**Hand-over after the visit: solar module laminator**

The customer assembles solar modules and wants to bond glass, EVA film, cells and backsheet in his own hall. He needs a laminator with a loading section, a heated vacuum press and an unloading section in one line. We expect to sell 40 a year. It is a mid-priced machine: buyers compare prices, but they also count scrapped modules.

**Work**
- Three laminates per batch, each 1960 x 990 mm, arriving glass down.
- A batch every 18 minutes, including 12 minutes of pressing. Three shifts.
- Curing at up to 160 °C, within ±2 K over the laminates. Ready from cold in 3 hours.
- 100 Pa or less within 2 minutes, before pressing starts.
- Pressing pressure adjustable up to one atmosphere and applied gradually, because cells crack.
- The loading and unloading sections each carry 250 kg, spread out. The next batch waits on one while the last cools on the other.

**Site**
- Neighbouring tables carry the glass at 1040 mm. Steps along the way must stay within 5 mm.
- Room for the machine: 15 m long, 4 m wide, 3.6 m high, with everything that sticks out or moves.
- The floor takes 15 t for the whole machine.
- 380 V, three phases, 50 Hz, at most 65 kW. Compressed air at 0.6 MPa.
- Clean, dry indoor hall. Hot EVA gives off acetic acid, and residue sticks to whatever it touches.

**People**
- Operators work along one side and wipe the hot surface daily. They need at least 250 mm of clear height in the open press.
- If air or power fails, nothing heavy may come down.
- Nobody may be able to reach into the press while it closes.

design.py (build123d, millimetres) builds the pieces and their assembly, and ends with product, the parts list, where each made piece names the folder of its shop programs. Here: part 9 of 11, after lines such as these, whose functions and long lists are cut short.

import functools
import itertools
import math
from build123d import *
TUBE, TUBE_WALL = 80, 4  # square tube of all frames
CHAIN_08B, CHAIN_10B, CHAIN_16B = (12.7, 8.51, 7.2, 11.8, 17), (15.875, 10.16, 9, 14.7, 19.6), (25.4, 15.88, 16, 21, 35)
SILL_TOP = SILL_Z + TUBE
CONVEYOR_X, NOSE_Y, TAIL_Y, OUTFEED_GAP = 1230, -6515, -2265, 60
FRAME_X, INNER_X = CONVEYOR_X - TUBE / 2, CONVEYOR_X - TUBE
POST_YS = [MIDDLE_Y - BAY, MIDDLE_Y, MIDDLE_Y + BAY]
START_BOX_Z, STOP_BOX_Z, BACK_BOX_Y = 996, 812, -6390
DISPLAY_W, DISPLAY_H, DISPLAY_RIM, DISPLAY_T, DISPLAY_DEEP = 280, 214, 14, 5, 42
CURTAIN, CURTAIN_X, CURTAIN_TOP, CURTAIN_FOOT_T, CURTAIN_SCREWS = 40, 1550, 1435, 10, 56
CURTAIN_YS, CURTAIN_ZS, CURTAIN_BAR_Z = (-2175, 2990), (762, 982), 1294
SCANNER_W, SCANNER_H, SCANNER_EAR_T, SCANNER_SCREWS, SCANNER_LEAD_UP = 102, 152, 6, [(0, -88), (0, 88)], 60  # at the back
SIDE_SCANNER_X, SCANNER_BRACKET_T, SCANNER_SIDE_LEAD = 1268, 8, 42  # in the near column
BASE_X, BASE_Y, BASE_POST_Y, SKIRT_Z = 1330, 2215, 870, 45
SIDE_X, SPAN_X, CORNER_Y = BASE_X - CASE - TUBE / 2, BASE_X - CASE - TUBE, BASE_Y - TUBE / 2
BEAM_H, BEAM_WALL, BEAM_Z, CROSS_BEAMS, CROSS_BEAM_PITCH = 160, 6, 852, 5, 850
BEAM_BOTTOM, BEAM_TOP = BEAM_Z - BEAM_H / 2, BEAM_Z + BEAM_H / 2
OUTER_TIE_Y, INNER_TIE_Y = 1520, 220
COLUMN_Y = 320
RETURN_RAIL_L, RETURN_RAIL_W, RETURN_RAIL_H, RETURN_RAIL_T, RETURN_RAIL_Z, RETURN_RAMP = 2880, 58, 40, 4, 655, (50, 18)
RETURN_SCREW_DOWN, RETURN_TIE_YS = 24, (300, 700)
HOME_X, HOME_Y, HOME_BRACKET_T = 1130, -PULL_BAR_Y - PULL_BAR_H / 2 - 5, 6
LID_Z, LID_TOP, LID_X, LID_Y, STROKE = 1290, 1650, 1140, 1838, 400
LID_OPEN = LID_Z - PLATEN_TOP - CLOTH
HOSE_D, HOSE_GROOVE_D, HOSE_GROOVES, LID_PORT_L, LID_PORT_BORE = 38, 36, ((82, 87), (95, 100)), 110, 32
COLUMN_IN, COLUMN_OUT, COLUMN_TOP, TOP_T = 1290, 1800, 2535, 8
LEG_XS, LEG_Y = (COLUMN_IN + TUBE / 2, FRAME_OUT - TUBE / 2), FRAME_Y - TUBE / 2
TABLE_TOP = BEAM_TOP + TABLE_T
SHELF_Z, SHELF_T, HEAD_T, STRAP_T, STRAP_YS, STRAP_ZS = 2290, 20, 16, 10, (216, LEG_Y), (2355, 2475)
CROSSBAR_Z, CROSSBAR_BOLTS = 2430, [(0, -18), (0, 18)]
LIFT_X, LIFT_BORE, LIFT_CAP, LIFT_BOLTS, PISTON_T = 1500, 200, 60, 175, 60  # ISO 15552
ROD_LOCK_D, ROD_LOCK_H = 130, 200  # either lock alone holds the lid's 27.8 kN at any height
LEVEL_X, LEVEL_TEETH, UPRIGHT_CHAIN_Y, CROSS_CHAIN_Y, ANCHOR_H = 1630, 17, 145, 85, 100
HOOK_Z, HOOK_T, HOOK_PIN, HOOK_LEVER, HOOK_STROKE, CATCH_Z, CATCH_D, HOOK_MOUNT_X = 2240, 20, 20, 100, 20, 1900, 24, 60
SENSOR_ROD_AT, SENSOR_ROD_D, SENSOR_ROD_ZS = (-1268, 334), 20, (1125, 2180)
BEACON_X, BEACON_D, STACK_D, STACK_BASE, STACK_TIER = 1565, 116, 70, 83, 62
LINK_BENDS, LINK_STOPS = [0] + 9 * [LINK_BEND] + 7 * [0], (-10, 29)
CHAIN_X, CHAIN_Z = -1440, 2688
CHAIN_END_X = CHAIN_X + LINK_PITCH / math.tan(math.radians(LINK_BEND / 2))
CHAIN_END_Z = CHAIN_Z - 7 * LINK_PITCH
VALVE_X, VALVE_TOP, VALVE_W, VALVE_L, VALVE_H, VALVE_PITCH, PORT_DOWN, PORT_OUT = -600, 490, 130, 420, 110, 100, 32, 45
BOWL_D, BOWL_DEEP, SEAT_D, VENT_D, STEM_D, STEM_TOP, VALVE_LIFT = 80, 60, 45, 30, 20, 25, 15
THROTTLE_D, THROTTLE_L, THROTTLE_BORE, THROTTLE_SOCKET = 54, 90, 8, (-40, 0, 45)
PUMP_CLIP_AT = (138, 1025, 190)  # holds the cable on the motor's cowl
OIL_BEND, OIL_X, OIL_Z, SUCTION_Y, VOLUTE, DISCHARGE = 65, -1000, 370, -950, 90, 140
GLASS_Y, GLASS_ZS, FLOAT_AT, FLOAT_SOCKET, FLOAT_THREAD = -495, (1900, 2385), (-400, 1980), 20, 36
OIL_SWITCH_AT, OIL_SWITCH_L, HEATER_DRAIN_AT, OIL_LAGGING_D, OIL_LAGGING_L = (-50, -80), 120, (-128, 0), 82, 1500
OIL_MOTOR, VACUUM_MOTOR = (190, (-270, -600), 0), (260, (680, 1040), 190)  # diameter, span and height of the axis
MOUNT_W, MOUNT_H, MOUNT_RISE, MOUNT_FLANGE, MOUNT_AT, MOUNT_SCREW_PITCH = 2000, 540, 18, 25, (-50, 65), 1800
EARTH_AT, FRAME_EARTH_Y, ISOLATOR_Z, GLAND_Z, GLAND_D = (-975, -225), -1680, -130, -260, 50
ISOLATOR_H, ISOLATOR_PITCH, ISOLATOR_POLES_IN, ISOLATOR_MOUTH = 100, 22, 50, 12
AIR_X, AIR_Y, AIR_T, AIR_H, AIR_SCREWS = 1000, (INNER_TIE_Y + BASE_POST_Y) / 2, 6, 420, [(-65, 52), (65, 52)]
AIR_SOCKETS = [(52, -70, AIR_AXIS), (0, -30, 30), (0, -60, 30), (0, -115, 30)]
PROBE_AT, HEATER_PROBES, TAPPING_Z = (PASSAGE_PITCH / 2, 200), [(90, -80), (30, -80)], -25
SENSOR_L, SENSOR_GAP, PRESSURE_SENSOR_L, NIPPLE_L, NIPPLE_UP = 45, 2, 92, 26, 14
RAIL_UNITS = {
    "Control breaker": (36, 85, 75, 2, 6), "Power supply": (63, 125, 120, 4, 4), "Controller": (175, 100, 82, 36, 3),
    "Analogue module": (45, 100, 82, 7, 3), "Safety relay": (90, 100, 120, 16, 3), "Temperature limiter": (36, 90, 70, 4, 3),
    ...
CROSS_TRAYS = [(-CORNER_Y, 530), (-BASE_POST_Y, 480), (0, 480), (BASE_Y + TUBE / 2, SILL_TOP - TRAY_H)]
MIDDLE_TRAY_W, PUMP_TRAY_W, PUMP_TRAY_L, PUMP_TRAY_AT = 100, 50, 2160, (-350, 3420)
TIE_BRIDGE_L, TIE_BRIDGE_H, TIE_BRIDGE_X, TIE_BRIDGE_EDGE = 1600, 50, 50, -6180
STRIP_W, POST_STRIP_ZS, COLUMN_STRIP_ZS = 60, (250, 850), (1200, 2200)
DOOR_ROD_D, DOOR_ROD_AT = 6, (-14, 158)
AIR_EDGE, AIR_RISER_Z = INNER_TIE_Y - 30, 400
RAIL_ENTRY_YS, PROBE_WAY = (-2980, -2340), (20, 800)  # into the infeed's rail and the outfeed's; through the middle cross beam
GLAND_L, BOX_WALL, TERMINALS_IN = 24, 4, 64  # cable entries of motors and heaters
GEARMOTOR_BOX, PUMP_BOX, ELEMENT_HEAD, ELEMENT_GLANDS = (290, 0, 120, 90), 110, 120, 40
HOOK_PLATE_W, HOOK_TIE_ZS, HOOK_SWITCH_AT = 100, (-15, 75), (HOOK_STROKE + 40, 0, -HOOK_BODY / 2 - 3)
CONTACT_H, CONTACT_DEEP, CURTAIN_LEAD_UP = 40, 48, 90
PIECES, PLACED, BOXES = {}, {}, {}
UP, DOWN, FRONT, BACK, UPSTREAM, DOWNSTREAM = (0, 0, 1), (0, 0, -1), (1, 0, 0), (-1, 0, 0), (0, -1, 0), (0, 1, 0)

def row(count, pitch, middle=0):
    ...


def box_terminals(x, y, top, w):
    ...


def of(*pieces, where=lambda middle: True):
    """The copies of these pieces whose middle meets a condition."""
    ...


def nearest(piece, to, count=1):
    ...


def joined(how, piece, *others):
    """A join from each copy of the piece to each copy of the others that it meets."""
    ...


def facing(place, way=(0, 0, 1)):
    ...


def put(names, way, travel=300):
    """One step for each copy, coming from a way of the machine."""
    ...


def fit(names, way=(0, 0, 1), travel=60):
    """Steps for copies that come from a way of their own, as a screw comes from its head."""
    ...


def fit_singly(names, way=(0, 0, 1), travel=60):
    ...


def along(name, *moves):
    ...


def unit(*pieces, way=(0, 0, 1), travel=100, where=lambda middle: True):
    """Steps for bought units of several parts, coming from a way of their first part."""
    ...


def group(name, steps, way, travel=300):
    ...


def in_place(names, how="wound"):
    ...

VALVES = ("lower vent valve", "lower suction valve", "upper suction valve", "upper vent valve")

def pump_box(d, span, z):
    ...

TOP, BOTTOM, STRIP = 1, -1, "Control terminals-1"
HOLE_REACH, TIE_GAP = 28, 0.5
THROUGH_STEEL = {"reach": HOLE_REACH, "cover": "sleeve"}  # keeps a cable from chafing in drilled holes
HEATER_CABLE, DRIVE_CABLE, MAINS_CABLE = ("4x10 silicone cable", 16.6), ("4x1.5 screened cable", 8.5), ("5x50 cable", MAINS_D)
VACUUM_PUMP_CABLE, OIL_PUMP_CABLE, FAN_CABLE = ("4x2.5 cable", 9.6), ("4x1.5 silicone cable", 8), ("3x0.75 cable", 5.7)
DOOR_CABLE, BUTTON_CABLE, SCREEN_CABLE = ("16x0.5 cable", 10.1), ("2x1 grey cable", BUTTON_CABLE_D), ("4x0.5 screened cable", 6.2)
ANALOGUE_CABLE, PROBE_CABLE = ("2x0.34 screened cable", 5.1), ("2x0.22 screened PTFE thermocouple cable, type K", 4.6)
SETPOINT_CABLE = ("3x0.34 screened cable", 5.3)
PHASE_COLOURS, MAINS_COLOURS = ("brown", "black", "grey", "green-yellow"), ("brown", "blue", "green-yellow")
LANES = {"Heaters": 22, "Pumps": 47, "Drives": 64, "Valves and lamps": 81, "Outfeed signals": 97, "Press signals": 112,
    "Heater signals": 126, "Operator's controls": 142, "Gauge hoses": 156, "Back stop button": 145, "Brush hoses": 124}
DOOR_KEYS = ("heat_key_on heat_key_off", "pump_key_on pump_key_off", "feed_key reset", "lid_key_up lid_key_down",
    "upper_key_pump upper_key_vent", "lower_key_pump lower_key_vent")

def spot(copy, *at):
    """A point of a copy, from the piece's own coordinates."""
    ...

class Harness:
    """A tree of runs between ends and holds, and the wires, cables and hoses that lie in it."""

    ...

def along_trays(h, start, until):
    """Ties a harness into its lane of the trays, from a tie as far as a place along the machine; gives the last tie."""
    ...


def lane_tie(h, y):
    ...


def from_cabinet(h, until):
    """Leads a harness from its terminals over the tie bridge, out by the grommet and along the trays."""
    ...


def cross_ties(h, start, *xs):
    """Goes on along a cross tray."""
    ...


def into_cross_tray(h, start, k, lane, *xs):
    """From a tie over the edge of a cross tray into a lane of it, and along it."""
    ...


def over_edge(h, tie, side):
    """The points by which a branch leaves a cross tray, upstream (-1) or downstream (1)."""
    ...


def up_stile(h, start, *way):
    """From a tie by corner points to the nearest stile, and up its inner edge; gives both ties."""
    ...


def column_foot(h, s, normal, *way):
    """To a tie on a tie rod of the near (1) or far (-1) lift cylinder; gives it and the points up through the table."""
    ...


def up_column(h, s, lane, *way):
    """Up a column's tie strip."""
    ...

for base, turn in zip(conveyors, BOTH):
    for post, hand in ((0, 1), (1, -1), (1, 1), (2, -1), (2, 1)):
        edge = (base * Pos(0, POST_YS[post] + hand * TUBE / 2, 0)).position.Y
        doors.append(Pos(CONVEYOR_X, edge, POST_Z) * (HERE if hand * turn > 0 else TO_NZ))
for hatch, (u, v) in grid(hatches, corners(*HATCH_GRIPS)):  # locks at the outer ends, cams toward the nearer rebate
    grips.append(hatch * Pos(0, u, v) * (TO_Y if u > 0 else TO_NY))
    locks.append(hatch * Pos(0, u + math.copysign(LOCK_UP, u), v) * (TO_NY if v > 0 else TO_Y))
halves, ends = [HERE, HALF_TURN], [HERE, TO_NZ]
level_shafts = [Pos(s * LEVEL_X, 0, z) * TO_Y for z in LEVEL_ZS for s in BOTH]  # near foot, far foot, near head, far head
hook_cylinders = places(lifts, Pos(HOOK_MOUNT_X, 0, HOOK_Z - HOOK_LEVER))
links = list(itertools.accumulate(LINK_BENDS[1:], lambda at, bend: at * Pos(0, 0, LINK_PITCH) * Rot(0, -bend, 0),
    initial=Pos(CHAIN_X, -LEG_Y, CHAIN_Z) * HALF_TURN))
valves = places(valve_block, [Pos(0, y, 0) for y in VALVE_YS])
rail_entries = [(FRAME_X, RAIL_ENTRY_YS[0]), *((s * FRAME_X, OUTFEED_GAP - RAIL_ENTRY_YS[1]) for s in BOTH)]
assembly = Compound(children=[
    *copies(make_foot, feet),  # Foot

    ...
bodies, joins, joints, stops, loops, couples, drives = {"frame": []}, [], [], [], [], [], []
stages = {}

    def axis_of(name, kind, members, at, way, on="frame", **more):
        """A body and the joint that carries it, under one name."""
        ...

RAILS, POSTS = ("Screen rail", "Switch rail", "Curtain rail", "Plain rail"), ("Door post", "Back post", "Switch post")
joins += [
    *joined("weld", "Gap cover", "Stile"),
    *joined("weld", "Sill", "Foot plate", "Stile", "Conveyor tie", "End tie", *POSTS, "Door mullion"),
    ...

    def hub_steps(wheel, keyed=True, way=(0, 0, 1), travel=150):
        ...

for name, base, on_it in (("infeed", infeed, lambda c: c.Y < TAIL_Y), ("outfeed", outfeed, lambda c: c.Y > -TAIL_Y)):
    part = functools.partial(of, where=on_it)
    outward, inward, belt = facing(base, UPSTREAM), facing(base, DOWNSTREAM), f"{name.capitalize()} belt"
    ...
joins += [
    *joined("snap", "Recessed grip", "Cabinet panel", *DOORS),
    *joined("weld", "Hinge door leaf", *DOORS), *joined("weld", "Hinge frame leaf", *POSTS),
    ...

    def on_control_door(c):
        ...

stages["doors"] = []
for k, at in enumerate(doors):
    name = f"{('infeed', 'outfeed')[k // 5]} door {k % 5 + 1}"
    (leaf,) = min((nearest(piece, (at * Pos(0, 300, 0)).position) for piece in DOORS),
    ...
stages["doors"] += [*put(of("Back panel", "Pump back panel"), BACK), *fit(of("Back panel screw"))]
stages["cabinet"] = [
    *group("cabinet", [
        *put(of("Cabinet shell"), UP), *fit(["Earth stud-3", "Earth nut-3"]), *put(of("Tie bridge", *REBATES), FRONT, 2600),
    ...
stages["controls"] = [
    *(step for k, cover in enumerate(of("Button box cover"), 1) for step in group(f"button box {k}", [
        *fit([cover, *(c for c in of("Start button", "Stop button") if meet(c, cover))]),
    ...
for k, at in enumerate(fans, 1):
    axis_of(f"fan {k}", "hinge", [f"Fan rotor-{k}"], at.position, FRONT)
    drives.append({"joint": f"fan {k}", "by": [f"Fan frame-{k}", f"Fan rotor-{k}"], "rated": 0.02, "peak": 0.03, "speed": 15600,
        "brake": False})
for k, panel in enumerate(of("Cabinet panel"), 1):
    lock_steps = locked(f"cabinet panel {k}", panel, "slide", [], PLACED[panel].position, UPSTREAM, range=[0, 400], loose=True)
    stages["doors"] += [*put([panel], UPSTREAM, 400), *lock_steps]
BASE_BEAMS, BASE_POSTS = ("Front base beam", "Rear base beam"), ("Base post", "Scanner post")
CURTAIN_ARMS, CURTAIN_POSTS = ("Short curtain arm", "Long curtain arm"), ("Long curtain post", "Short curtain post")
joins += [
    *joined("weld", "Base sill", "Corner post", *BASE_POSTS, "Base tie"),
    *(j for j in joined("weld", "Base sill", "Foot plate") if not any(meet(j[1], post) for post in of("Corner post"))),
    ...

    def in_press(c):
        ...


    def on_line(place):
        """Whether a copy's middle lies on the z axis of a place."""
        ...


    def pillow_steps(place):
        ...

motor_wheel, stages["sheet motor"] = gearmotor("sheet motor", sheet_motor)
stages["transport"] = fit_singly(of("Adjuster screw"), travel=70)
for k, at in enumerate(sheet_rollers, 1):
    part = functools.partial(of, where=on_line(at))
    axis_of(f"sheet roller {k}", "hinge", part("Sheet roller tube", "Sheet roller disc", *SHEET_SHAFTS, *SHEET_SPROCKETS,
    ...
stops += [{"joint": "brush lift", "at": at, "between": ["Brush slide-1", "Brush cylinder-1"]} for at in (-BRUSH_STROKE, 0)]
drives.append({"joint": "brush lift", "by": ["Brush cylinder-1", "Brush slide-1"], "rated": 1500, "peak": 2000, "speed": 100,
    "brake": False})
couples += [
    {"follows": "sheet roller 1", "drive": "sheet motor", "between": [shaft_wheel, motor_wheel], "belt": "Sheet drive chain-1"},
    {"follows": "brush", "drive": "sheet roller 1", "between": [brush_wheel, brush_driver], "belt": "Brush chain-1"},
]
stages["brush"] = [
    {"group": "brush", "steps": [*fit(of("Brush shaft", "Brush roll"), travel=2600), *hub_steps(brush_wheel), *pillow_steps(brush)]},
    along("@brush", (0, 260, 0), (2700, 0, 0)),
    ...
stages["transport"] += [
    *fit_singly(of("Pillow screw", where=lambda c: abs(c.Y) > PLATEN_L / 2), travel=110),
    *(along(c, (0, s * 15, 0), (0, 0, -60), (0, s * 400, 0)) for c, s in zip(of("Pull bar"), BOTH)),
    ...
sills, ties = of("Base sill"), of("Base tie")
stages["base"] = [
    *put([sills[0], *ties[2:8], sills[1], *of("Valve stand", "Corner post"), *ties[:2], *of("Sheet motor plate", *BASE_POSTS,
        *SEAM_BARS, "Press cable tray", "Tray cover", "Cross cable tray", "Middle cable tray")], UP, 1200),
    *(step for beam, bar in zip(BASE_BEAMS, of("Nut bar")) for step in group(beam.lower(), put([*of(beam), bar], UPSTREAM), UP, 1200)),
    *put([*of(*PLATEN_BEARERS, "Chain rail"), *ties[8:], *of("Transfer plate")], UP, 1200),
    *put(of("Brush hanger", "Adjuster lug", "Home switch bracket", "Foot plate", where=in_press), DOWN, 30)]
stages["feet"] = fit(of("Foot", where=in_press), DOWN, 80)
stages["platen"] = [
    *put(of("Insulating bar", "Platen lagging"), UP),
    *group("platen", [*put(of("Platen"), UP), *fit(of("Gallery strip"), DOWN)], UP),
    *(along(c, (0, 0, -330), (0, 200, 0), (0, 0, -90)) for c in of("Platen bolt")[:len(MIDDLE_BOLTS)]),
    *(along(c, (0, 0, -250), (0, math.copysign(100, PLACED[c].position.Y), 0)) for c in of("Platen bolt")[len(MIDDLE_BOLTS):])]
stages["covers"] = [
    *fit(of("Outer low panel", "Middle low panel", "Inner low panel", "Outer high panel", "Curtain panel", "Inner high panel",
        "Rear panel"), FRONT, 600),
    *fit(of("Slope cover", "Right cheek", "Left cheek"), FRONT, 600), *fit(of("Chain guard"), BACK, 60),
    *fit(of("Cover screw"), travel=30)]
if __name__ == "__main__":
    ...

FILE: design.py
    stages["light curtain"] = [
        *(step for k, (arm, post) in enumerate(zip(CURTAIN_ARMS, CURTAIN_POSTS), 1)
          for step in group(f"curtain post {k}",
              [*put([f"Curtain foot-{k}", *of(arm)], FRONT), *put([*of(post), f"Curtain post cap-{k}"], UP)], FRONT)),
        *fit([*of("Curtain foot screw", "Curtain receiver", "Light curtain screw"), *of("Safety scanner")[:2], *of("Scanner screw")[:4]])]

    # Lid, columns and lift
    COLUMN_POSTS, COLUMN_TOPS = ("Inner column post", "Outer column post"), ("Near column top", "Far column top")
    LID_WELDMENT = ("Lid roof", "Rim end bar", "Rim side bar", "Lid port", "Cross rib", "Long rib", "Lid wall", "Rib pad")
    CARRIAGE = ("Carriage flange", "Carriage plate", "Carriage web", "Carriage rib", "Guide sleeve", "Chain anchor", "Catch post",
        "Catch pin", "Guide bush", "Floating bush", "Rod wiper", "Grease nipple")
    joins += [
        *joined("weld", "Lid roof", "Rim side bar", "Rim end bar", "Cross rib", "Long rib", "Lid port"),
        *joined("weld", "Rim side bar", "Rim end bar", "Lid wall"),
        *joined("weld", "Cross rib", "Lid wall", "Long rib"), *joined("weld", "Rib pad", "Long rib", "Rim end bar"),
        *joined("weld", "Clamp side bar", "Clamp end bar"), *joined("glue", "Chamber seal", "Clamp side bar", "Clamp end bar"),
        *joined("weld", "Outrigger", "Base sill", "Outrigger leg"), *joined("weld", "Column table", "Outrigger leg", *BASE_BEAMS),
        *(j for post in COLUMN_POSTS for j in joined("weld", post, "Column shoe", "Column shelf", *COLUMN_TOPS)),
        *joined("weld", "Column shelf", "Hook clevis", "Hook cylinder plate", "Scanner bracket"),
        *joined("weld", "Chain gusset", "Far column top"),
        *joined("weld", "Crossbar plug", "Crossbar"), *joined("weld", "Near column head", "Inner column post", "Column shelf"),
        *joined("weld", "Carriage flange", "Carriage plate", "Carriage web", "Carriage rib"),
        *joined("weld", "Carriage plate", "Carriage web", "Guide sleeve", "Catch post"),
        *joined("weld", "Carriage web", "Carriage rib", "Chain anchor"), *joined("weld", "Catch pin", "Catch post"),
        *joined("press", "Guide bush", "Guide sleeve", "Rod wiper"), *joined("press", "Floating bush", "Guide sleeve"),
        *joined("press", "Pillow insert", "Foot shaft", "Head shaft"), *joined("press", "Fork pin", "Hook rod"),
        *joined("weld", "Service hood", "Near cladding"), *joined("weld", "Sensor rod", "Sensor rod block"),
        *joined("clamp", "Lid switch", "Sensor rod"),
    ]
    axis_of("lid", "slide", of(
        *LID_WELDMENT, *CARRIAGE, "Lid skirt", "Skirt screw", "Lid cover", "Lid hose cover", "Lid cover screw", "Diaphragm cord",
        "Diaphragm", "Clamp side bar", "Clamp end bar", "Clamp bolt",
        "Chamber seal", "Release sheet", "Release bar", "Release screw", "Carriage bolt", "Lift rod", "Lift collar", "Lift rod nut",
        "Chain moving end") + of("Chain end screw")[2:] + ["Hose cuff-2"],
        (0, 0, LID_Z), UP, range=[-LID_OPEN, STROKE - LID_OPEN], after={"near hook rod": HOOK_STROKE, "far hook rod": HOOK_STROKE})
    stops += [{"joint": "lid", "at": -LID_OPEN, "between": ["Clamp end bar-1", "Transport sheet-1"]},
        {"joint": "lid", "at": STROKE - LID_OPEN, "between": ["Lift rod-1", "Lift cylinder-1"]}]
    LIFT_FORCE, LIFT_PEAK = (round(2 * mpa * math.pi * LIFT_BORE ** 2 / 4, -2) for mpa in (0.6, 0.8))
    drives.append({"joint": "lid", "by": ["Lift cylinder-1", "Lift rod-1"], "rated": LIFT_FORCE, "peak": LIFT_PEAK, "speed": 20,
        "brake": True})
    stages["lift"], stages["columns"] = [], []
    for k, (side, half) in enumerate(zip(("near", "far"), halves), 1):
        outward = facing(half, FRONT)
        part = functools.partial(of, where=lambda c, s=outward[0]: s * c.X > LID_X)
        shaft_steps = {}
        for end, at in (("foot", level_shafts[k - 1]), ("head", level_shafts[k + 1])):
            shaft, wheels = (of(f"{end.capitalize()} {piece}", where=on_line(at)) for piece in ("shaft", "sprocket"))
            axis_of(f"{side} {end} shaft", "hinge", [*shaft, *wheels, *of("Hub screw", "Shaft key", "Pillow insert",
                where=lambda c: on_line(at)(c) and abs(c.Y) < COLUMN_Y)], at.position, DOWNSTREAM)
            shaft_steps[end] = [
                {"group": f"{side} {end} shaft", "steps": [*put(shaft, UP),
                    *(step for wheel in wheels for step in hub_steps(wheel, end == "foot", DOWN, 250)), *pillow_steps(at)]},
                along(f"@{side} {end} shaft", (0, 0, 36), (0, 800, 0)), *fit_singly(nearest("Pillow screw", at.position, 4))]
        couples.append({"follows": f"{side} head shaft", "drive": f"{side} foot shaft",
            "between": [part("Head sprocket")[0], part("Foot sprocket")[0]], "belt": part("Upright chain")[0]})
        pin = hook_cylinders[k - 1] * Pos(-HOOK_MOUNT_X, 0, 0)
        axis_of(f"{side} hook rod", "slide", part("Hook rod", "Fork pin"), pin.position, facing(half, BACK), range=[0, HOOK_STROKE])
        axis_of(f"{side} hook", "hinge", part("Safety hook"), (pin * Pos(0, 0, HOOK_LEVER)).position, facing(half, DOWNSTREAM))
        loops.append({"between": [f"{side} hook", f"{side} hook rod"], "type": "slot", "at": list(pin.position), "axis": DOWNSTREAM,
            "along": UP})
        stops += [{"joint": f"{side} hook rod", "at": at, "between": part("Hook rod", "Hook cylinder")} for at in (0, HOOK_STROKE)]
        drives.append({"joint": f"{side} hook rod", "by": part("Hook cylinder", "Hook rod"), "rated": 410, "peak": 550, "speed": 40,
            "brake": False})
        stages["base"] += put(part("Outrigger", "Outrigger leg", "Column table"), outward, 700)
        stages["lift"] += [{"put": part("Lift cylinder", "Lift rod"), "from": DOWN, "travel": 1500}, *fit(part("Lift cylinder bolt")),
            *shaft_steps["foot"]]
        plates, (rod_nut,) = part("Carriage plate"), part("Lift rod nut")
        stages["columns"] += [
            *put(part("Guide rod", "Lift collar"), UP, 100),
            *group(f"{side} carriage", [
                *put([plates[0], *part("Carriage flange", "Guide sleeve", "Carriage web", "Carriage rib", "Chain anchor"), plates[1],
                    *part("Catch post")], UP, 400),
                *fit(part("Catch pin", "Guide bush", "Floating bush", "Rod wiper", "Grease nipple"), travel=100)], UP, 1100),
            *fit(part("Carriage bolt")), along(rod_nut, (0, 0, 50), (400 * outward[0], 0, 0)),
            *group(f"{side} portal", [
                *put(part("Column shelf", "Hook clevis", "Hook cylinder plate", "Scanner bracket", *COLUMN_POSTS, "Column tie strip",
                    "Column shoe"), DOWN),
                *put(part("Near column head", *COLUMN_TOPS, "Chain gusset"), UP),
                {"put": part("Hook cylinder", "Hook rod"), "from": DOWN, "travel": 1400}, *fit(part("Hook cylinder screw"), travel=400)],
                UP, 1500),
            *fit(part("Safety hook"), BACK, 400), *fit(part("Hook pivot", "Fork pin"), travel=400),
            *fit_singly(part("Shoe bolt", "Guide rod nut")), *shaft_steps["head"]]
    couples += [
        {"follows": "near foot shaft", "drive": "lid", "ratio": 360 / (LEVEL_TEETH * CHAIN_16B[0]),
            "between": ["Foot sprocket-1", "Chain anchor-2"], "belt": "Upright chain-1"},
        {"follows": "far foot shaft", "drive": "near foot shaft", "between": ["Foot sprocket-3", "Foot sprocket-1"],
            "belt": "Cross chain-1"},
    ]
    for k, at in enumerate(links, 1):
        axis_of(f"link {k}", "hinge", [f"Chain link-{k}"], at.position, DOWNSTREAM, on=f"link {k - 1}" if k > 1 else "frame",
            range=[end - LINK_BENDS[k - 1] for end in LINK_STOPS], limp=True)
    loops.append({"between": [f"link {len(links)}", "lid"], "at": [CHAIN_END_X, -LEG_Y, CHAIN_END_Z], "axis": DOWNSTREAM})
    stages["lid"] = group("lid", [
        *put(of(*LID_WELDMENT), UP, 400), *put(of("Diaphragm cord", "Diaphragm"), DOWN),
        *group("clamp frame", put(["Clamp side bar-1", *of("Clamp end bar"), "Clamp side bar-2", *of("Chamber seal")], DOWN), DOWN),
        *fit(of("Clamp bolt"), travel=400),
        *put(of("Release sheet", "Release bar"), DOWN), *put(of("Lid skirt"), UP, 400),
        *fit(of("Release screw", "Skirt screw"))], UP, 600)
    stages["lid"] += [*put(["Hose cuff-2"], UP), *fit(of("Lid cover", "Lid hose cover", "Lid cover screw"))]
    stages["columns"] += [
        *in_place(of("Upright chain", "Cross chain")),
        *group("crossbar", [*put(of("Crossbar"), UP), *fit(of("Crossbar plug"), DOWN), *fit(of("Far column head"), FRONT),
            *fit(of("Crossbar bolt")[2:])], UP), *fit(of("Crossbar bolt")[:2]),
        *fit(of("Head strap"), DOWN), *fit(of("Strap bolt")), *unit("Stack light stem", "Amber lens", "Green lens", "Red lens"),
        *unit("Beacon base", "Beacon dome"),
        *group("sensor rod", put(["Sensor rod-1", "Sensor rod block-1", *of("Lid switch"), "Sensor rod block-2"], UP, 1200), DOWNSTREAM),
        *fit(of("Sensor rod screw"), travel=50),
        *put(of("Chain fixed end", "Chain moving end"), UP), *fit(of("Chain end screw"), travel=300), *in_place(of("Chain link"), "opened")]
    stages["cladding"] = [
        along("Safety scanner-3", (0, 0, -20), (-300, 0, 0)), *(along(c, (0, 0, -130), (-300, 0, 0)) for c in of("Scanner screw")[4:]),
        *group("near cladding", put(of("Near cladding", "Service hood"), DOWNSTREAM), FRONT, 600),
        *fit(of("Curtain sender", "Window frame", "Sender screw")),
        *put(of("Far cladding"), BACK, 600), *fit(of("Cladding screw"), travel=20)]

    # Vacuum and oil
    joins += [
        *joined("weld", "Base tie", "Valve stand", "Oil pump plate", "Pump line support"), *joined("weld", "Pump bearer", "Conveyor tie"),
        *joined("weld", "Valve block", "Lower port", "Upper port"), *joined("weld", "Pump line", "Sump flange", "Line flange"),
        *joined("weld", "Vacuum header", "Header branch"), *joined("weld", "Vacuum riser", "Riser flange"),
        *joined("weld", "Header bellows", "Vacuum header", "Header elbow", "Line flange"),
        *joined("weld", "Platen", "Header elbow", "Header branch", "Oil supply pipe", "Oil return pipe"),
        *joined("clamp", "Line clamp", "Lower port", "Line flange", "Pump hose", "Vacuum filter", "Vacuum pump"),
        *joined("clamp", "Riser clamp", "Upper port", "Riser flange"), *joined("clamp", "Hose cuff", "Vacuum riser", "Lid port"),
        *joined("weld", "Heater shell", "Heater end", "Heater head", "Heater saddle", "Oil delivery pipe"),
        *joined("weld", "Heater end", "Oil supply pipe"),
        *joined("weld", "Element socket", "Heater head"),
        ["Oil flange-1", "Oil return pipe-1", "weld"], ["Oil flange-2", "Oil delivery pipe-1", "weld"],
        *joined("weld", "Expansion pipe", "Oil return pipe", "Tank floor"),
        *joined("weld", "Tank front", "Tank back", "Tank floor", "Tank top"),
        *joined("weld", "Tank back", "Tank floor", "Tank top", "Tank strap", "Float socket"), *joined("weld", "Tank eye", "Tank top"),
        ["Oil pipe lagging-1", "Oil return pipe-1", "glue"], ["Oil pipe lagging-2", "Oil delivery pipe-1", "glue"],
        *joined("glue", "Pipe lagging", "Expansion pipe"), *joined("snap", "Stem ring", "Valve bonnet"),
    ]
    HEATING_ELEMENTS, valve_steps = ("Heating element", "End heating element"), []
    for k, (name, at) in enumerate(zip(VALVES, valves), 1):
        poppet, seat_ring, rod, cylinder, bonnet = (f"{piece}-{k}"
            for piece in ("Valve disc", "Disc ring", "Valve rod", "Valve cylinder", "Valve bonnet"))
        axis_of(name, "slide", [poppet, seat_ring, rod], at.position, UP, range=[0, VALVE_LIFT])
        stops += [{"joint": name, "at": 0, "between": [poppet, "Valve block-1"]},
            {"joint": name, "at": VALVE_LIFT, "between": [rod, cylinder]}]
        drives.append({"joint": name, "by": [cylinder, rod], "rated": 1050, "peak": 1400, "speed": 50, "brake": False})
        valve_steps += group(name, [
            *put([bonnet, f"Stem ring-{k}", f"Bonnet ring-{k}"], DOWN, 40), {"put": [cylinder, rod], "from": UP, "travel": 60},
            *put([poppet, seat_ring], DOWN, 100), *fit(nearest("Valve cylinder screw", cylinder, 2), travel=70)], UP, 100)
    stages["base"] += put(of("Oil pump plate", "Pump line support"), UP, 100)
    stages["circuits"] = [
        *group("heater", [*put(of("Heater shell", "Heater saddle"), DOWN),
            *fit(of("Heater end", "Heater head", "Element socket")), *in_place(of("Heater jacket"))], UPSTREAM, 900),
        *fit_singly(of("Saddle bolt"), travel=80), *fit(of(*HEATING_ELEMENTS), travel=2300),
        *group("valve block", [*put(of("Valve block", "Lower port", "Upper port"), BACK), *valve_steps,
            *fit(of("Bonnet screw"), travel=100)], UP, 800), *fit(of("Stand bolt")),
        *fit(of("Vent silencer", "Sump gasket"), travel=30), along("Vent throttle-1", (0, 0, -30), (-250, 0, 0)),
        {"group": "pump line", "steps": [*put(of("Pump line", "Sump flange"), UP), *put(["Line flange-2"], DOWNSTREAM)]},
        along("@pump line", (-150, 0, 0), (0, 2800, 0)), *fit(of("Sump screw"), travel=40),
        *put(["Line ring-1", "Riser ring-1"], BACK, 30),
        {"group": "header", "steps": [*put(of("Vacuum header", "Header branch"), UP),
            *put([*of("Header bellows", "Header elbow"), "Line flange-1"], FRONT)]},
        along("@header", (-10, 0, 0), (0, -200, 0), (0, 0, -225), (-2700, 0, 0)),
        *fit(of("Line clamp")[:2], DOWNSTREAM, 50),
        along("Oil pump-1", (0, 0, 10), (-800, 0, 0)), *fit(of("Pump bolt", where=in_press), travel=40), *fit(of("Oil gasket")),
        *put(of("Brush tray"), DOWNSTREAM, 900),
        {"group": "oil return", "steps": put(["Oil return pipe-1", "Oil flange-1"], UPSTREAM)},
        along("@oil return", (0, 20, 0), (200, 0, 0), (0, 0, -60), (0, 3400, 0)),
        *group("oil delivery", put(["Oil delivery pipe-1", "Oil flange-2"], BACK), UP, 300), *fit(of("Oil flange bolt"), travel=40),
        along("Oil supply pipe-1", (-200, 0, 0), (0, 0, -225), (-700, 0, 0)),
        *(along(c, facing(PLACED[c], (-10, 0, 0)), (0, -3800, 0)) for c in of("Return rail")), *fit(of("Return rail screw"))]
    stages["riser"] = [
        {"group": "riser", "steps": put(of("Vacuum riser", "Riser flange"), FRONT)},
        along("@riser", (-2.5, 0, 0), (0, -90, 0), (-1300, 0, 0)), *fit(of("Riser clamp"), DOWNSTREAM, 50),
        *put(["Hose cuff-1"], UP, 50)]
    stages["tank"] = [
        *group("expansion tank", [
            *put(of("Tank floor", "Tank back", "Tank front", "Tank top", "Tank eye", "Tank breather"), UP, 1100),
            *put(of("Tank strap"), DOWNSTREAM),
            *fit([*of("Float socket", "Level switch"), "Drain valve-1"], travel=200), *put(of("Level glass"), FRONT),
            *fit(of("Level glass bolt"))], UPSTREAM, 200), *fit(of("Tank bolt"), travel=30),
        *group("expansion line", put(of("Expansion pipe", "Pipe lagging"), UP, 500), BACK, 900)]
    stages["vacuum pump"] = [
        *put(of("Pump bearer"), UP, 200),
        *put(["Line ring-2", "Pump hose-1", "Line ring-3"], DOWNSTREAM, 4600),
        {"group": "vacuum pump", "steps": put(["Vacuum pump-1", "Vacuum filter-1"], UPSTREAM, 40)},
        along("@vacuum pump", (0, 10, 0), (0, 0, 10), (-1200, 0, 0)),
        *fit_singly(of("Pump bolt", where=lambda c: not in_press(c)), travel=30),
        *fit_singly(of("Line clamp")[2:], DOWNSTREAM, 420), *fit(of("Exhaust pipe"))]

    # Electrics, air units and sensors
    joins += [
        *(j for piece in RAIL_UNITS for j in joined("snap", piece, "Top hat rail")), *joined("snap", "Outlet grommet", "Cabinet shell"),
        *joined("weld", "Infeed cable tray", "End tie", "Conveyor tie"), *joined("weld", "Base tie", "Press cable tray", "Air panel"),
        *joined("weld", "Earth stud", "Mounting plate", "Base sill"), ["Earth stud-3", "Cabinet shell-1", "weld"],
        *joined("weld", "Tray cover", "Press cable tray"),
        *joined("weld", "Cross cable tray", "Corner post", *BASE_POSTS, "Base tie"), *joined("weld", "Pump cable tray", "Conveyor tie"),
        *joined("weld", "Tie bridge", "Cabinet shell"), *joined("weld", "Post tie strip", "Door post"),
        *joined("weld", "Column tie strip", "Inner column post"), *joined("weld", "Door tie rod", "Control door"),
        *joined("snap", "Rail grommet", *RAILS), *joined("snap", "Air hose grommet", "Inner seam bar"),
        *joined("weld", "Air inlet bracket", "Outrigger leg"), *joined("weld", "Middle cable tray", "Base post"),
    ]
    AIR_LINE = ("Filter regulator", "Valve island", "Dump valve", "Lift valve")
    stages["base"] += put(["Air panel-1", "Air inlet bracket-1", "Earth stud-2"], UP, 30)
    stages["circuits"] += [*put(of("Air hose grommet"), FRONT, 40), along("Air inlet-1", (0, -50, 0), (0, 0, 100), (0, 600, 0))]
    stages["circuits"] += fit_singly([*of(*AIR_LINE, "Air unit screw"),
        *of("Earth screw", where=in_press), "Earth nut-2"])
    stages["sensors"] = [*fit(of("Pressure sensor"), travel=20), *in_place(of("Oil pipe lagging")),
        along("Thermocouple-1", (0, 0, -380), (0, 200, 0)),
        *fit_singly([*of("Thermocouple", "Oil pressure switch")[1:], "Drain valve-2"], travel=280),
        *fit(of("Bleed valve"))]
    stages["electrics"] = [
        {"group": "mounting plate", "steps": fit([*of("Mounting plate", "Top hat rail", "Wiring duct", "Upright duct"),
            *of("Mounting screw")[4:], "Earth stud-1", "Earth nut-1", *of(*RAIL_UNITS)], travel=100)},
        along("@mounting plate", (0, -20, 0), (0, 0, -MOUNT_AT[1]), (0, -400, 0)),
        *(along(c, (0, -160, 0), (0, 0, -MOUNT_AT[1]), (0, -300, 0)) for c in of("Mounting screw")[:4]),
        *fit(of("Outlet grommet"), travel=400),
        *fit(of("Isolator handle", "Supply gland", "Guard switch")), *fit_singly(of("Post gland"), travel=30),
        *fit_singly(of("Rail grommet", "Isolator", "Gland nut"), DOWN, 40)]

    # Power to the machine
    CABINET_FITTED = "Gland nut-1"
    LANE_Z, (_, MIDDLE_TRAY_Z), (END_TRAY_Y, END_TRAY_Z) = SILL_TOP + 10, *CROSS_TRAYS[2:]


    def motor_end(h, case, box):
        return h.end(case, "screw", box_terminals(*box), DOWNSTREAM, pitch=8)


    h = Harness("Heaters")
    stud = h.end("Earth stud-2", "ring M8", (0, 0, 2), UPSTREAM, row=UP)
    pairs = []
    for k, pair in enumerate("AB", 1):
        inlet_end, outlet_end, lower_end = (
            h.end(f"{element}-{k}", "screw", (0, s * ELEMENT_GLANDS / 2, ELEMENT_HEAD + GLAND_L - TERMINALS_IN), UP, label, pitch=9)
            for element, s, label in (("Heating element", 1, "in"), ("Heating element", -1, "out"), ("End heating element", -1, "in")))
        nets = f"R{pair}1 R{pair}2 R{pair}3 PE"
        pairs.append(h.feed(inlet_end, nets, 36.5, HEATER_CABLE, f"Solid state relay-{k}"))
        link = Harness(f"Heater link {k}")
        for end in (outlet_end, lower_end):
            link.ends[end], link.at[end] = h.ends.pop(end), h.at.pop(end)
        link.cable(HEATER_CABLE, outlet_end, lower_end,
            [[net, pin, pin, colour, 0 if net == "PE" else 18.2] for net, pin, colour in zip(nets.split(), "1234", PHASE_COLOURS)])
        link.run(outlet_end, *(link.at[end] + Vector(TERMINALS_IN + 80, 0, 0) for end in (outlet_end, lower_end)), lower_end)
    mains, plate_earth = Harness("Mains", "Supply gland-1"), Harness("Plate earth", "@mounting plate")
    root = plate_earth.terminal("Supply terminals-1", BOTTOM, "PE")
    ring_end = plate_earth.end("Earth stud-1", "ring M8", (0, 0, 2), UPSTREAM, row=UPSTREAM)
    plate_earth.wire("PE", root, (ring_end, "1"), 25, "", 0)
    z = plate_earth.at[root[0]].Z - 55
    plate_earth.run(root[0], *((plate_earth.at[end].X, plate_earth.at[end].Y, z) for end in (root[0], ring_end)), ring_end, dressed=True)

    site, bare = (mains.bare_end(by, spot("Supply gland-1", 0, 0, out), FRONT) for by, out in (("open", 70), ("strip", -18)))
    switch = mains.end("Isolator-1", "ferrule", (0, -ISOLATOR_H / 2, -ISOLATOR_POLES_IN), UPSTREAM, "in", pitch=ISOLATOR_PITCH)
    mains.cable(MAINS_CABLE, site, bare, [[net, net, net, colour, amps] for net, colour, amps in (
        ("L1", "brown", 96), ("L2", "black", 96), ("L3", "grey", 96), ("N", "blue 25 mm2", 1), ("PE", "green-yellow 25 mm2", 0))])
    switched = Harness("Switched mains", CABINET_FITTED)
    switch_top = switched.end("Isolator-1", "ferrule", (0, ISOLATOR_H / 2, -ISOLATOR_POLES_IN), DOWNSTREAM, "out", pitch=ISOLATOR_PITCH)
    for pin, colour in zip("123", PHASE_COLOURS):
        mains.wire(f"L{pin}", (bare, f"L{pin}"), (switch, pin), 50, colour, 96)
        switched.wire(f"L{pin}", (switch_top, pin), switched.terminal("Supply terminals-1", BOTTOM, f"L{pin}"), 50, "black", 96)
    for net in ("PE", "N"):
        mains.wire(net, (bare, net), mains.terminal("Supply terminals-1", BOTTOM, net), 25, "", 0)
    mains.run(site, mains.hold(spot("Supply gland-1", 0, 0, 25), FRONT, by="Supply gland-1"), bare)
    for end, cover in ((switch, "sleeve"), (root[0], "conduit 23")):
        mains.run(bare, (mains.at[end].X, mains.at[end].Y, mains.at[bare].Z), end, dressed=True, cover=cover)
    (x, y, z), (u, v, w) = switched.at[switch_top], switched.at[root[0]]
    switched.run(switch_top, (x, y, z + 35), (x + 70, y, z + 35), (x + 70, y, w - 55), (u, v, w - 55), root[0], dressed=True,
        cover="sleeve")

    h.wire("PE", h.terminal("Supply terminals-1", BOTTOM, "PE"), (stud, "1"), 16, "", 0)
    tie = from_cabinet(h, -1950)
    for end in pairs:
        _, y, z = h.at[end]
        gland = h.hold(h.at[end] + Vector(TERMINALS_IN - 5, 0, 0), FRONT, by=h.ends[end]["on"])
        h.run(tie, (h.at[tie].X, y + 25, LANE_Z + 10), (SIDE_X - 10, y, z), gland, end)
    h.run(tie, (h.at[tie].X, -1900, LANE_Z + 30), (SIDE_X, -1850, LANE_Z + 30), (SIDE_X, FRAME_EARTH_Y - 60, LANE_Z), stud, dressed=True)
    h = Harness("Cabinet earth", "@cabinet")
    root, ring_end = h.terminal("Supply terminals-1", BOTTOM, "PE"), h.end("Earth stud-3", "ring M8", (0, 0, 2), FRONT, row=UPSTREAM)
    h.wire("PE", root, (ring_end, "1"), 25, "", 0)
    (x, y, _), (_, wall_y, z) = h.at[root[0]], h.at[ring_end]
    h.run(root[0], (x, y, z + 25), (x, wall_y - 10, z), ring_end, dressed=True)
    for name, screws in (("infeed", of("Earth screw")[:2]), ("outfeed", of("Earth screw")[2:])):
        h = Harness(f"{name.capitalize()} earth", f"@{name}")
        a, b = (h.end(copy, "ring M6", (0, 0, 0), DOWNSTREAM, row=facing(PLACED[copy])) for copy in screws)
        h.ends[b]["after"] = screws[1]  # on the conveyor before it is moved up to the press
        h.wire("PE", (a, "1"), (b, "1"), 6, "", 0)
        h.run(a, *(spot(copy, 0, 70, 12) for copy in screws), b, dressed=True)

    h = Harness("Pumps")
    vacuum_end = h.feed(motor_end(h, "Vacuum pump-1", pump_box(*VACUUM_MOTOR)), "VU VV VW PE", 11.5, VACUUM_PUMP_CABLE, "Load terminals-1")
    oil_end = h.feed(motor_end(h, "Oil pump-1", pump_box(*OIL_MOTOR)), "OU OV OW PE", 5, OIL_PUMP_CABLE, "Load terminals-1")
    tie = from_cabinet(h, -1050)
    last = into_cross_tray(h, tie, 1, -10, 350, -250, -750)
    h.run(last, *over_edge(h, last, -1), (OIL_X, -1000, 560), h.at[oil_end] + Vector(0, 150, 0), oil_end)
    last, (x, y) = into_cross_tray(h, along_trays(h, tie, 1950), 3, 22, 350, -150), PUMP_TRAY_AT
    ties = [h.slot_tie("Pump cable tray", x, v, SILL_TOP) for v in row(4, 600, y - 50)]
    h.run(last, (x + 100, END_TRAY_Y + 22, LANE_Z + 10), (x, END_TRAY_Y + 22, LANE_Z + 20), ties[0])
    clip = h.hold(spot("Vacuum pump-1", PUMP_CLIP_AT), UP, by="Vacuum pump-1")
    gland = h.hold(h.at[vacuum_end] + Vector(0, TERMINALS_IN - 5, 0), DOWNSTREAM, by="Vacuum pump-1")
    (u, v, _), z = h.at[clip], h.at[gland].Z
    h.run(*ties, (x, v, LANE_Z + 20), (u, v, LANE_Z + 60), clip, (u, v, z), (VALVE_X, v + 50, z), gland, vacuum_end)

    h = Harness("Drives")
    motors = [h.feed(motor_end(h, f"Gearmotor case-{k}", GEARMOTOR_BOX), f"U{k} V{k} W{k} PE", 1.5, DRIVE_CABLE, f"Inverter-{k}")
        for k in (1, 2, 3)]
    tie = from_cabinet(h, -2440)
    last, (x, _, z) = into_cross_tray(h, tie, 0, -10, 350, -50, -550), h.at[motors[0]]
    gland = h.hold(h.at[motors[0]] + Vector(0, TERMINALS_IN - 5, 0), DOWNSTREAM, by="Gearmotor case-1")
    h.run(last, *over_edge(h, last, -1), (x, TAIL_Y - 80, z), gland, motors[0])
    last = into_cross_tray(h, along_trays(h, tie, 1950), 3, 5)
    for end, tie in zip(motors[1:], (last, cross_ties(h, last, 350, -250, -750))):
        gland = h.hold(h.at[end] + Vector(h.ends[end]["out"]) * (TERMINALS_IN - 5), DOWNSTREAM, by=h.ends[end]["on"])
        h.run(tie, (h.at[end].X, END_TRAY_Y, END_TRAY_Z + 12), (h.at[end].X, END_TRAY_Y, z), gland, end)

    # Signals


    def proximity(h, switch, nets, by="lead", **more):
        return h.feed(h.end(switch, by, (0, 0, -SENSOR_L), DOWN), nets, **more)


    def probe(h, k, net):
        return h.feed(h.end(f"Thermocouple-{k}", "lead", (0, 0, SENSOR_L), UP), f"{net}+ {net}-", 0, PROBE_CABLE)


    def photocell(h, k, net):
        return h.feed(h.end(f"Photocell-{k}", "lead", (0, 0, -12), DOWN), f"+24V 0V {net}")


    def behind_photocell(h, end):
        """The last of the way inside a rail."""
        corner = h.at[end] + Vector(h.ends[end]["out"]) * 45
        return corner - Vector(0, 100, 0), corner, end


    def curtain(h, copy, outputs=""):
        return h.feed(h.end(copy, "screw", (0, -CURTAIN_LEAD_UP, 0), DOWN, pitch=2), f"+24V 0V {outputs}", 0.1)


    def to_receiver(h, k):
        """A receiver's cable, and its way through arm and post."""
        end = curtain(h, f"Curtain receiver-{k}", f"curtain_{2 * k - 1} curtain_{2 * k}")
        return (CURTAIN_X, CURTAIN_YS[k - 1], CURTAIN_ZS[k - 1]), (CURTAIN_X, CURTAIN_YS[k - 1], h.at[end].Z), end


    def up_air_panel(h, start, at, normal):
        """Under the cross chains, and up the air panel's edge."""
        tie = along_trays(h, start, 150)
        return h.run(tie, (h.at[tie].X, INNER_TIE_Y, LANE_Z + 25), (AIR_X + 20, at[1] - 10, 290),
            h.tie("Air panel-1", (*at, AIR_RISER_Z), normal, UP))


    def hook_switch(h, k, net):
        return h.feed(h.end(f"Hook cylinder-{k}", "M8 4", HOOK_SWITCH_AT, FRONT), f"+24V {net}")


    def past_hook(h, k, side, up, above):
        """The way past a hook, downstream (1) or upstream (-1), and from above or below to a tie on the edge of its cylinder's plate."""
        on, out = f"Hook cylinder plate-{k}", Vector(0, side, 0)
        edge = spot(on, 5, 0, up) + out * HOOK_PLATE_W / 2
        return spot(on, -110, 0, up + above + 30) + out * 125, edge + out * 8 + Vector(0, 0, above), h.tie(on, edge, out, UP)


    def to_hook_switch(h, k, side, *way):
        tie, end = h.run(*way, *past_hook(h, k, side, HOOK_TIE_ZS[0], 35)), f"Hook cylinder-{k}"
        behind = h.at[end] + Vector(h.ends[end]["out"]) * 35
        h.run(tie, h.at[tie] - Vector(0, 0, 40), behind + Vector(0, side * 55, -15), behind, end)


    def stop_box(h, k):
        block_end = h.end(f"Contact block-{k + 7}", "ferrule", (0, 0, -CONTACT_DEEP), DOWN, pitch=10)
        return h.feed(block_end, f"test stop_{k}", kind=BUTTON_CABLE)


    def post_gland(h, k):
        return h.hold(spot(f"Post gland-{k}", 0, 0, 10), DOWNSTREAM, by=f"Post gland-{k}")


    def rail_grommet(h, k):
        return h.hold(spot(f"Rail grommet-{k}", 0, 0, TUBE_WALL / 2), UP, by=f"Rail grommet-{k}")

    h = Harness("Back stop button", "@cabinet")
    end, root, gland = stop_box(h, 4), f"{STRIP} bottom", post_gland(h, 1)
    (u, v, _), (x, _, z), y = h.at[root], h.at[gland], POST_YS[0]
    ties = [h.slot_tie("Tie bridge", w, TIE_BRIDGE_EDGE + LANES[h.name], z) for w in (100, -300, -700)]
    h.run(root, (u, v, h.at[ties[0]].Z + 10), *ties, (x, v - 40, z), gland, reach=HOLE_REACH + 5)
    h.run(gland, (x, y, z), (x, y, START_BOX_Z), (x, BACK_BOX_Y, START_BOX_Z), end, **THROUGH_STEEL)

    h = Harness("Valves and lamps")
    plugs = [h.feed(h.end(copy, by, at, UPSTREAM), nets, amps) for at, (copy, by, nets, amps) in zip(AIR_SOCKETS, (
        ("Filter regulator-1", "M12 4", "+24V air_pressure", 0.02),
        ("Valve island-1", "M12 8", "hooks 0V valve_1 valve_2 valve_3 valve_4 brush_up", 0.5),
        ("Dump valve-1", "M12 8", "dump_A 0V dump_B test air_dumped", 0.25), ("Lift valve-1", "M12 5", "lid_up 0V lid_down", 0.2)))]
    beacon = h.feed(h.end("Beacon base-1", "screw", (0, 0, TERMINALS_IN), DOWN, pitch=4), "beacon 0V", 0.2)
    lamps = h.feed(h.end("Stack light stem-1", "screw", (0, 0, TERMINALS_IN), DOWN, pitch=2.5), "amber 0V green red", 0.25)
    platen_probe = probe(h, 1, "platen")
    hook_switch(h, 1, "near_hook")
    sender_ends = [curtain(h, copy) for copy in of("Curtain sender")]
    side_eye = h.feed(h.end("Safety scanner-3", "M12 4", (SCANNER_W / 2, SCANNER_SIDE_LEAD, SCANNER_W / 2), FRONT),
        "+24V 0V side_1 side_2", 0.2)
    last = tie = from_cabinet(h, 150)
    for plug in plugs:
        x, y, _ = h.at[plug]
        last = along_trays(h, last, y - 130) if y > AIR_Y - 1 else last
        h.run(last, (h.at[last].X, y - 50, LANE_Z), (h.at[last].X - 40, y, LANE_Z + 40), (x, y, LANE_Z + 35), plug)
    foot = column_foot(h, 1, BACK, tie, (h.at[tie].X, INNER_TIE_Y, LANE_Z), (h.at[tie].X + 40, INNER_TIE_Y, 420))
    h.run(foot[0], (LIFT_X - 105, LIFT_BOLTS / 2, PROBE_WAY[1]), (BASE_X + 22, *PROBE_WAY), (PROBE_AT[0], *PROBE_WAY),
        (*PROBE_AT, PROBE_WAY[1]), platen_probe, **THROUGH_STEEL)
    fork, z = h.run(*foot[:3], h.hold((-CHAIN_X, LEG_Y, BEAM_TOP), UP)), CURTAIN_BAR_Z + CURTAIN_LEAD_UP
    at = Vector(COLUMN_IN + TUBE + 3.5, -LEG_Y, z - 120)
    h.run(fork, (-CHAIN_X, LEG_Y, TABLE_TOP + 50), (-CHAIN_X, LEG_Y - 130, TABLE_TOP + 3.5),
        (LIFT_X - ROD_LOCK_D / 2 - 12, 0, TABLE_TOP + 3.5),
        h.hold((-CHAIN_X, -140, TABLE_TOP + 3.5), DOWNSTREAM, by="tape", on="Column table-1"),
        (-CHAIN_X, -LEG_Y, TABLE_TOP + 80), (at.X, at.Y, at.Z - 80), h.hold(at, UP, by="tape", on=nearest("Inner column post", at)[0]),
        (at.X, at.Y, z), (CURTAIN_X, at.Y, z), sender_ends[0])
    last = up_column(h, 1, 40, fork, foot[3])
    tie = min(h.holds, key=lambda name: (h.at[name] + Vector(0, 0, 150) - h.at[sender_ends[1]]).length)
    h.run(tie, (h.at[tie].X, h.at[tie].Y, z), (CURTAIN_X, h.at[tie].Y, z), sender_ends[1])
    z = COLUMN_STRIP_ZS[1] + 25
    to_hook_switch(h, 1, 1, last, (h.at[last].X, LEG_Y + 20, z), (-CHAIN_X, LEG_Y - 50, z))
    h.run(last, (h.at[last].X, LEG_Y + 20, z), (h.at[last].X - 10, LEG_Y - 80, z), h.at[side_eye] + Vector(0, 80, 0), side_eye)
    fork = h.run(last, (-CHAIN_X, LEG_Y + 10, SHELF_Z - 40), (-CHAIN_X, LEG_Y, CROSSBAR_Z),
        h.hold((-CHAIN_X, 100, CROSSBAR_Z), DOWNSTREAM))
    h.run(fork, (-CHAIN_X, 20, CROSSBAR_Z), (BEACON_X, 0, CROSSBAR_Z + 20), beacon)
    h.run(fork, (-CHAIN_X, 0, CROSSBAR_Z), (0, 0, CROSSBAR_Z), lamps, reach=HOLE_REACH)

    h = Harness("Outfeed signals")
    guard, eye, stop = proximity(h, "Guard switch-2", "+24V 0V guard_2"), photocell(h, 2, "outfeed_eye"), stop_box(h, 3)
    receiver = to_receiver(h, 2)
    tie, y, z = from_cabinet(h, 1950), rail_entries[1][1], CURTAIN_ZS[1]
    fork = h.run(up_stile(h, tie, (h.at[tie].X - 10, END_TRAY_Y, LANE_Z + 10))[1], (INNER_X - 12, y - 60, 780), (FRAME_X, y, 820),
        rail_grommet(h, 2), (FRAME_X, y, z), h.hold((FRAME_X, y + 130, z), DOWNSTREAM))
    h.run(fork, (FRAME_X, CURTAIN_YS[1], z), *receiver, **THROUGH_STEEL)
    h.run(fork, (FRAME_X, h.at[stop].Y - 200, START_BOX_Z), stop, duct="Curtain rail-1")
    last = into_cross_tray(h, tie, 3, -11)
    h.run(tie, (h.at[tie].X, BASE_Y, LANE_Z + 10), h.at[guard] - Vector(75, 0, 0), guard)
    last = up_stile(h, cross_ties(h, last, 350, -350, -950), (-1060, END_TRAY_Y - 10, LANE_Z))[1]
    h.run(last, (12 - INNER_X, y - 60, 780), (-FRAME_X, y, 820), (-FRAME_X, y, z), *behind_photocell(h, eye), duct="Plain rail-1")

    h = Harness("Press signals")
    upper, lower = (h.feed(h.end(f"Pressure sensor-{k}", "M12 4", (0, 0, PRESSURE_SENSOR_L), UP), f"+24V {net}", kind=ANALOGUE_CABLE)
        for k, net in enumerate(("upper_mbar", "lower_mbar"), 1))
    level = h.feed(h.end("Level switch-1", "M12 4", (0, 32, 120), DOWNSTREAM, after="Tank bolt-4"), "+24V oil_level")
    switches = [h.feed(h.end(f"Lid switch-{k}", "lead", (30, 24, 0), DOWNSTREAM), f"+24V 0V {net}")
        for k, net in enumerate(("lid_shut", "lid_open", "lid_top"), 1)]
    hook_switch(h, 2, "far_hook")
    throttle = h.feed(h.end("Vent throttle-1", "M12 4", THROTTLE_SOCKET, BACK), "+24V 0V vent_set", 0.25, SETPOINT_CABLE)
    scanner_ends = [h.feed(h.end(f"Safety scanner-{k}", "screw", (0, SCANNER_LEAD_UP, 0), DOWN, pitch=2),
        f"+24V 0V rear_{2 * k - 1} rear_{2 * k}", 0.2) for k in (1, 2)]
    tie = from_cabinet(h, -1050)
    last = into_cross_tray(h, tie, 1, 10, 350, -250)
    h.run(last, *over_edge(h, last, 1), h.at[lower] - Vector(0, 70, 0), lower)
    slack = (h.at[scanner_ends[1]] + Vector(u, 0, v) for u, v in ((320, -15), (230, 80), (140, 0)))
    h.run(cross_ties(h, last, -650, -950), *slack, scanner_ends[1], **THROUGH_STEEL)
    last = into_cross_tray(h, up_air_panel(h, tie, (AIR_X + AIR_T / 2, AIR_EDGE), UPSTREAM), 2, 33, 450, 50, -350)
    h.run(last, *over_edge(h, last, 1), (VALVE_X + 40, 130, MIDDLE_TRAY_Z + 50), (VALVE_X, 110, h.at[upper].Z), upper)
    last = cross_ties(h, last, -750)
    behind = h.at[throttle] - Vector(130, 0, 0)
    h.run(last, *over_edge(h, last, -1), behind + Vector(-90, 70, 130), behind, throttle)
    last = cross_ties(h, last, -1050)
    x, z, behind = RETURN_RAIL_T - SPAN_X, RETURN_RAIL_Z - RETURN_RAIL_H + 6, h.at[scanner_ends[0]] + Vector(130, 0, 0)
    ties = [h.tie("Return rail-2", (x, y, z), FRONT, DOWNSTREAM) for y in RETURN_TIE_YS]
    h.run(last, *over_edge(h, last, 1), (x + 4, RETURN_TIE_YS[0] - 120, z), *ties)
    h.run(ties[1], (x + 4, RETURN_TIE_YS[1] + 50, z), behind - Vector(0, 70, 0), behind, scanner_ends[0], **THROUGH_STEEL)
    ties = [h.tie("Vacuum riser-1", (CHAIN_X, HOSE_D / 2 - LEG_Y, z), DOWNSTREAM, UP) for z in (720, *row(3, 290, 1590))]
    h.run(last, *over_edge(h, last, -1), (CHAIN_X, -230, 600), *ties, (CHAIN_X, -230, FLOAT_AT[1]), (-COLUMN_IN + 40, -205, FLOAT_AT[1]),
        h.at[level] + Vector(0, 70, 0), level)
    tie = h.tie("Vacuum riser-1", (CHAIN_X, HOSE_D / 2 - LEG_Y, HOOK_Z - HOOK_LEVER - 20), DOWNSTREAM, UP)
    to_hook_switch(h, 2, -1, ties[-1], tie, h.at[tie] + Vector(0, 5, 85))
    x, y = SENSOR_ROD_AT
    ties = [h.tie("Sensor rod-1", (x, y + SENSOR_ROD_D / 2, h.at[end].Z - 75), DOWNSTREAM, UP) for end in switches]
    at = Vector(-LEG_XS[0], LEG_Y - TUBE / 2 - 7, 1060)
    tie_mount = h.hold(at, FRONT, by="tape", on=nearest("Inner column post", at)[0])
    h.run(*column_foot(h, -1, FRONT, last, *over_edge(h, last, 1)), (CHAIN_X + 30, at.Y, at.Z), tie_mount, (x + 25, at.Y, at.Z),
        (x + 25, 295, 1090), (x + 25, y + 25, 1135), (x, y + 25, 1175), ties[0])
    for k, (tie, end) in enumerate(zip(ties, switches)):
        h.run(tie, (x, y + 20, h.at[end].Z - 45), h.at[end] + Vector(-10, 45, -35), h.at[end] + Vector(0, 40, 0), end)
        if k:
            h.run(ties[k - 1], (x, y + 28, h.at[switches[k - 1]].Z), tie)

    h = Harness("Heater signals")
    oil_ends = [probe(h, 2, "oil"), probe(h, 3, "limit"),
        h.feed(h.end("Oil pressure switch-1", "M12 4", (0, 0, OIL_SWITCH_L), UP), "+24V oil_pressure")]
    home, receiver = proximity(h, "Home switch-1", "+24V 0V home", "M12 4"), to_receiver(h, 1)
    tie = from_cabinet(h, -2440)
    low, high = up_stile(h, tie, (h.at[tie].X, TAIL_Y - 20, LANE_Z + 10))
    h.run(high, (HOME_X, TAIL_Y + 10, BEAM_Z), home)
    h.run(high, (INNER_X - 10, TAIL_Y, CURTAIN_ZS[0]), (INNER_X - 10, CURTAIN_YS[0], CURTAIN_ZS[0]), *receiver, **THROUGH_STEEL)
    y, z = CROSS_TRAYS[0]
    last = into_cross_tray(h, low, 0, 10, 250, -350, -950)
    fork = h.run(last, *over_edge(h, last, 1), h.hold((-1130, y + 130, z + 30), DOWNSTREAM))
    for end in oil_ends:
        h.run(fork, (h.at[end].X - 70, h.at[end].Y, z + 10), h.at[end] - Vector(70, 0, 0), end)

    # The control door hangs on a loop of its cable and another of the gauges' hoses
    DOOR_BODY, DOOR_HUNG = "infeed door 4", "Gauge ring nut-2"
    rod_x, hinge_y, rod_z = PLACED["Door tie rod-1"].position


    def door_tie(h, y, normal):
        return h.tie("Door tie rod-1", Vector(rod_x, y, rod_z) + Vector(normal) * DOOR_ROD_D / 2, normal, DOWNSTREAM, after=DOOR_HUNG)


    def door_loop(h, start, x, y, normal):
        """From the tray up the post's strip and over to the door; gives the ties at both ends of the loop."""
        post = h.slot_tie("Post tie strip", x, POST_YS[2], POST_STRIP_ZS[0] + 50)
        h.run(start, (h.at[start].X, POST_YS[2] - 15, LANE_Z + 35), (x, POST_YS[2] - 15, LANE_Z + 70), post)
        return post, h.run(post, (x, POST_YS[2] - 15, 400), (x - 60, hinge_y - 40, 520), (x, hinge_y - 10, rod_z),
            (rod_x - 30, y + 60, rod_z), door_tie(h, y, normal))


    h = Harness("Operator's controls", "@infeed")
    door_nets = f"test stop_1 +24V {' '.join(DOOR_KEYS)}"
    bare = h.bare_end("strip", (rod_x - (DOOR_ROD_D + DOOR_CABLE[1]) / 2 - TIE_GAP, hinge_y - 120, rod_z), DOWNSTREAM, body=DOOR_BODY)
    h.feed(bare, door_nets, kind=DOOR_CABLE)
    screen = h.feed(h.end("Touch screen-1", "pluggable 5.08 4", (-DISPLAY_DEEP, 0, 32), BACK, row=DOWNSTREAM),
        "+24V 0V screen_A screen_B", 0.4, SCREEN_CABLE)
    guard, eye = proximity(h, "Guard switch-1", "+24V 0V guard_1"), photocell(h, 1, "infeed_eye")
    tie = from_cabinet(h, -3040)
    h.run(tie, *(lane_tie(h, y) for y in (-2740, -2440)), (h.at[tie].X, h.at[guard].Y, h.at[guard].Z), guard)
    post, last = door_loop(h, tie, INNER_X - 20, hinge_y - 90, BACK)
    last, sources = h.run(last, bare), {net: (bare, str(k)) for k, net in enumerate(door_nets.split(), 1)}
    blocks = dict(zip(of("Contact block", where=on_control_door), ("test stop_1", *(f"+24V {keys}" for keys in DOOR_KEYS))))
    for contact in sorted(blocks, key=lambda c: -PLACED[c].position.Y):
        side = math.copysign(1, rod_z - PLACED[contact].position.Z)
        end = h.end(contact, "ferrule", (0, side * CONTACT_H / 2, 10 - CONTACT_DEEP), (0, side, 0), pitch=10, after=DOOR_HUNG)
        x, y, _ = h.at[end]
        last = h.run(last, door_tie(h, min(y + 20, hinge_y - 150), BACK), dressed=True)
        turn = h.at[last].Y - 20
        h.run(last, *((x, v, rod_z - side * 30) for v in sorted({round(turn), round(y)})), end, dressed=True)
        for pin, net in zip("123", blocks[contact].split()):
            h.wire(net, sources[net], (end, pin), 0.5, "black", 0.02)
            sources[net] = end, pin
    x, y = h.at[post].X, RAIL_ENTRY_YS[0]
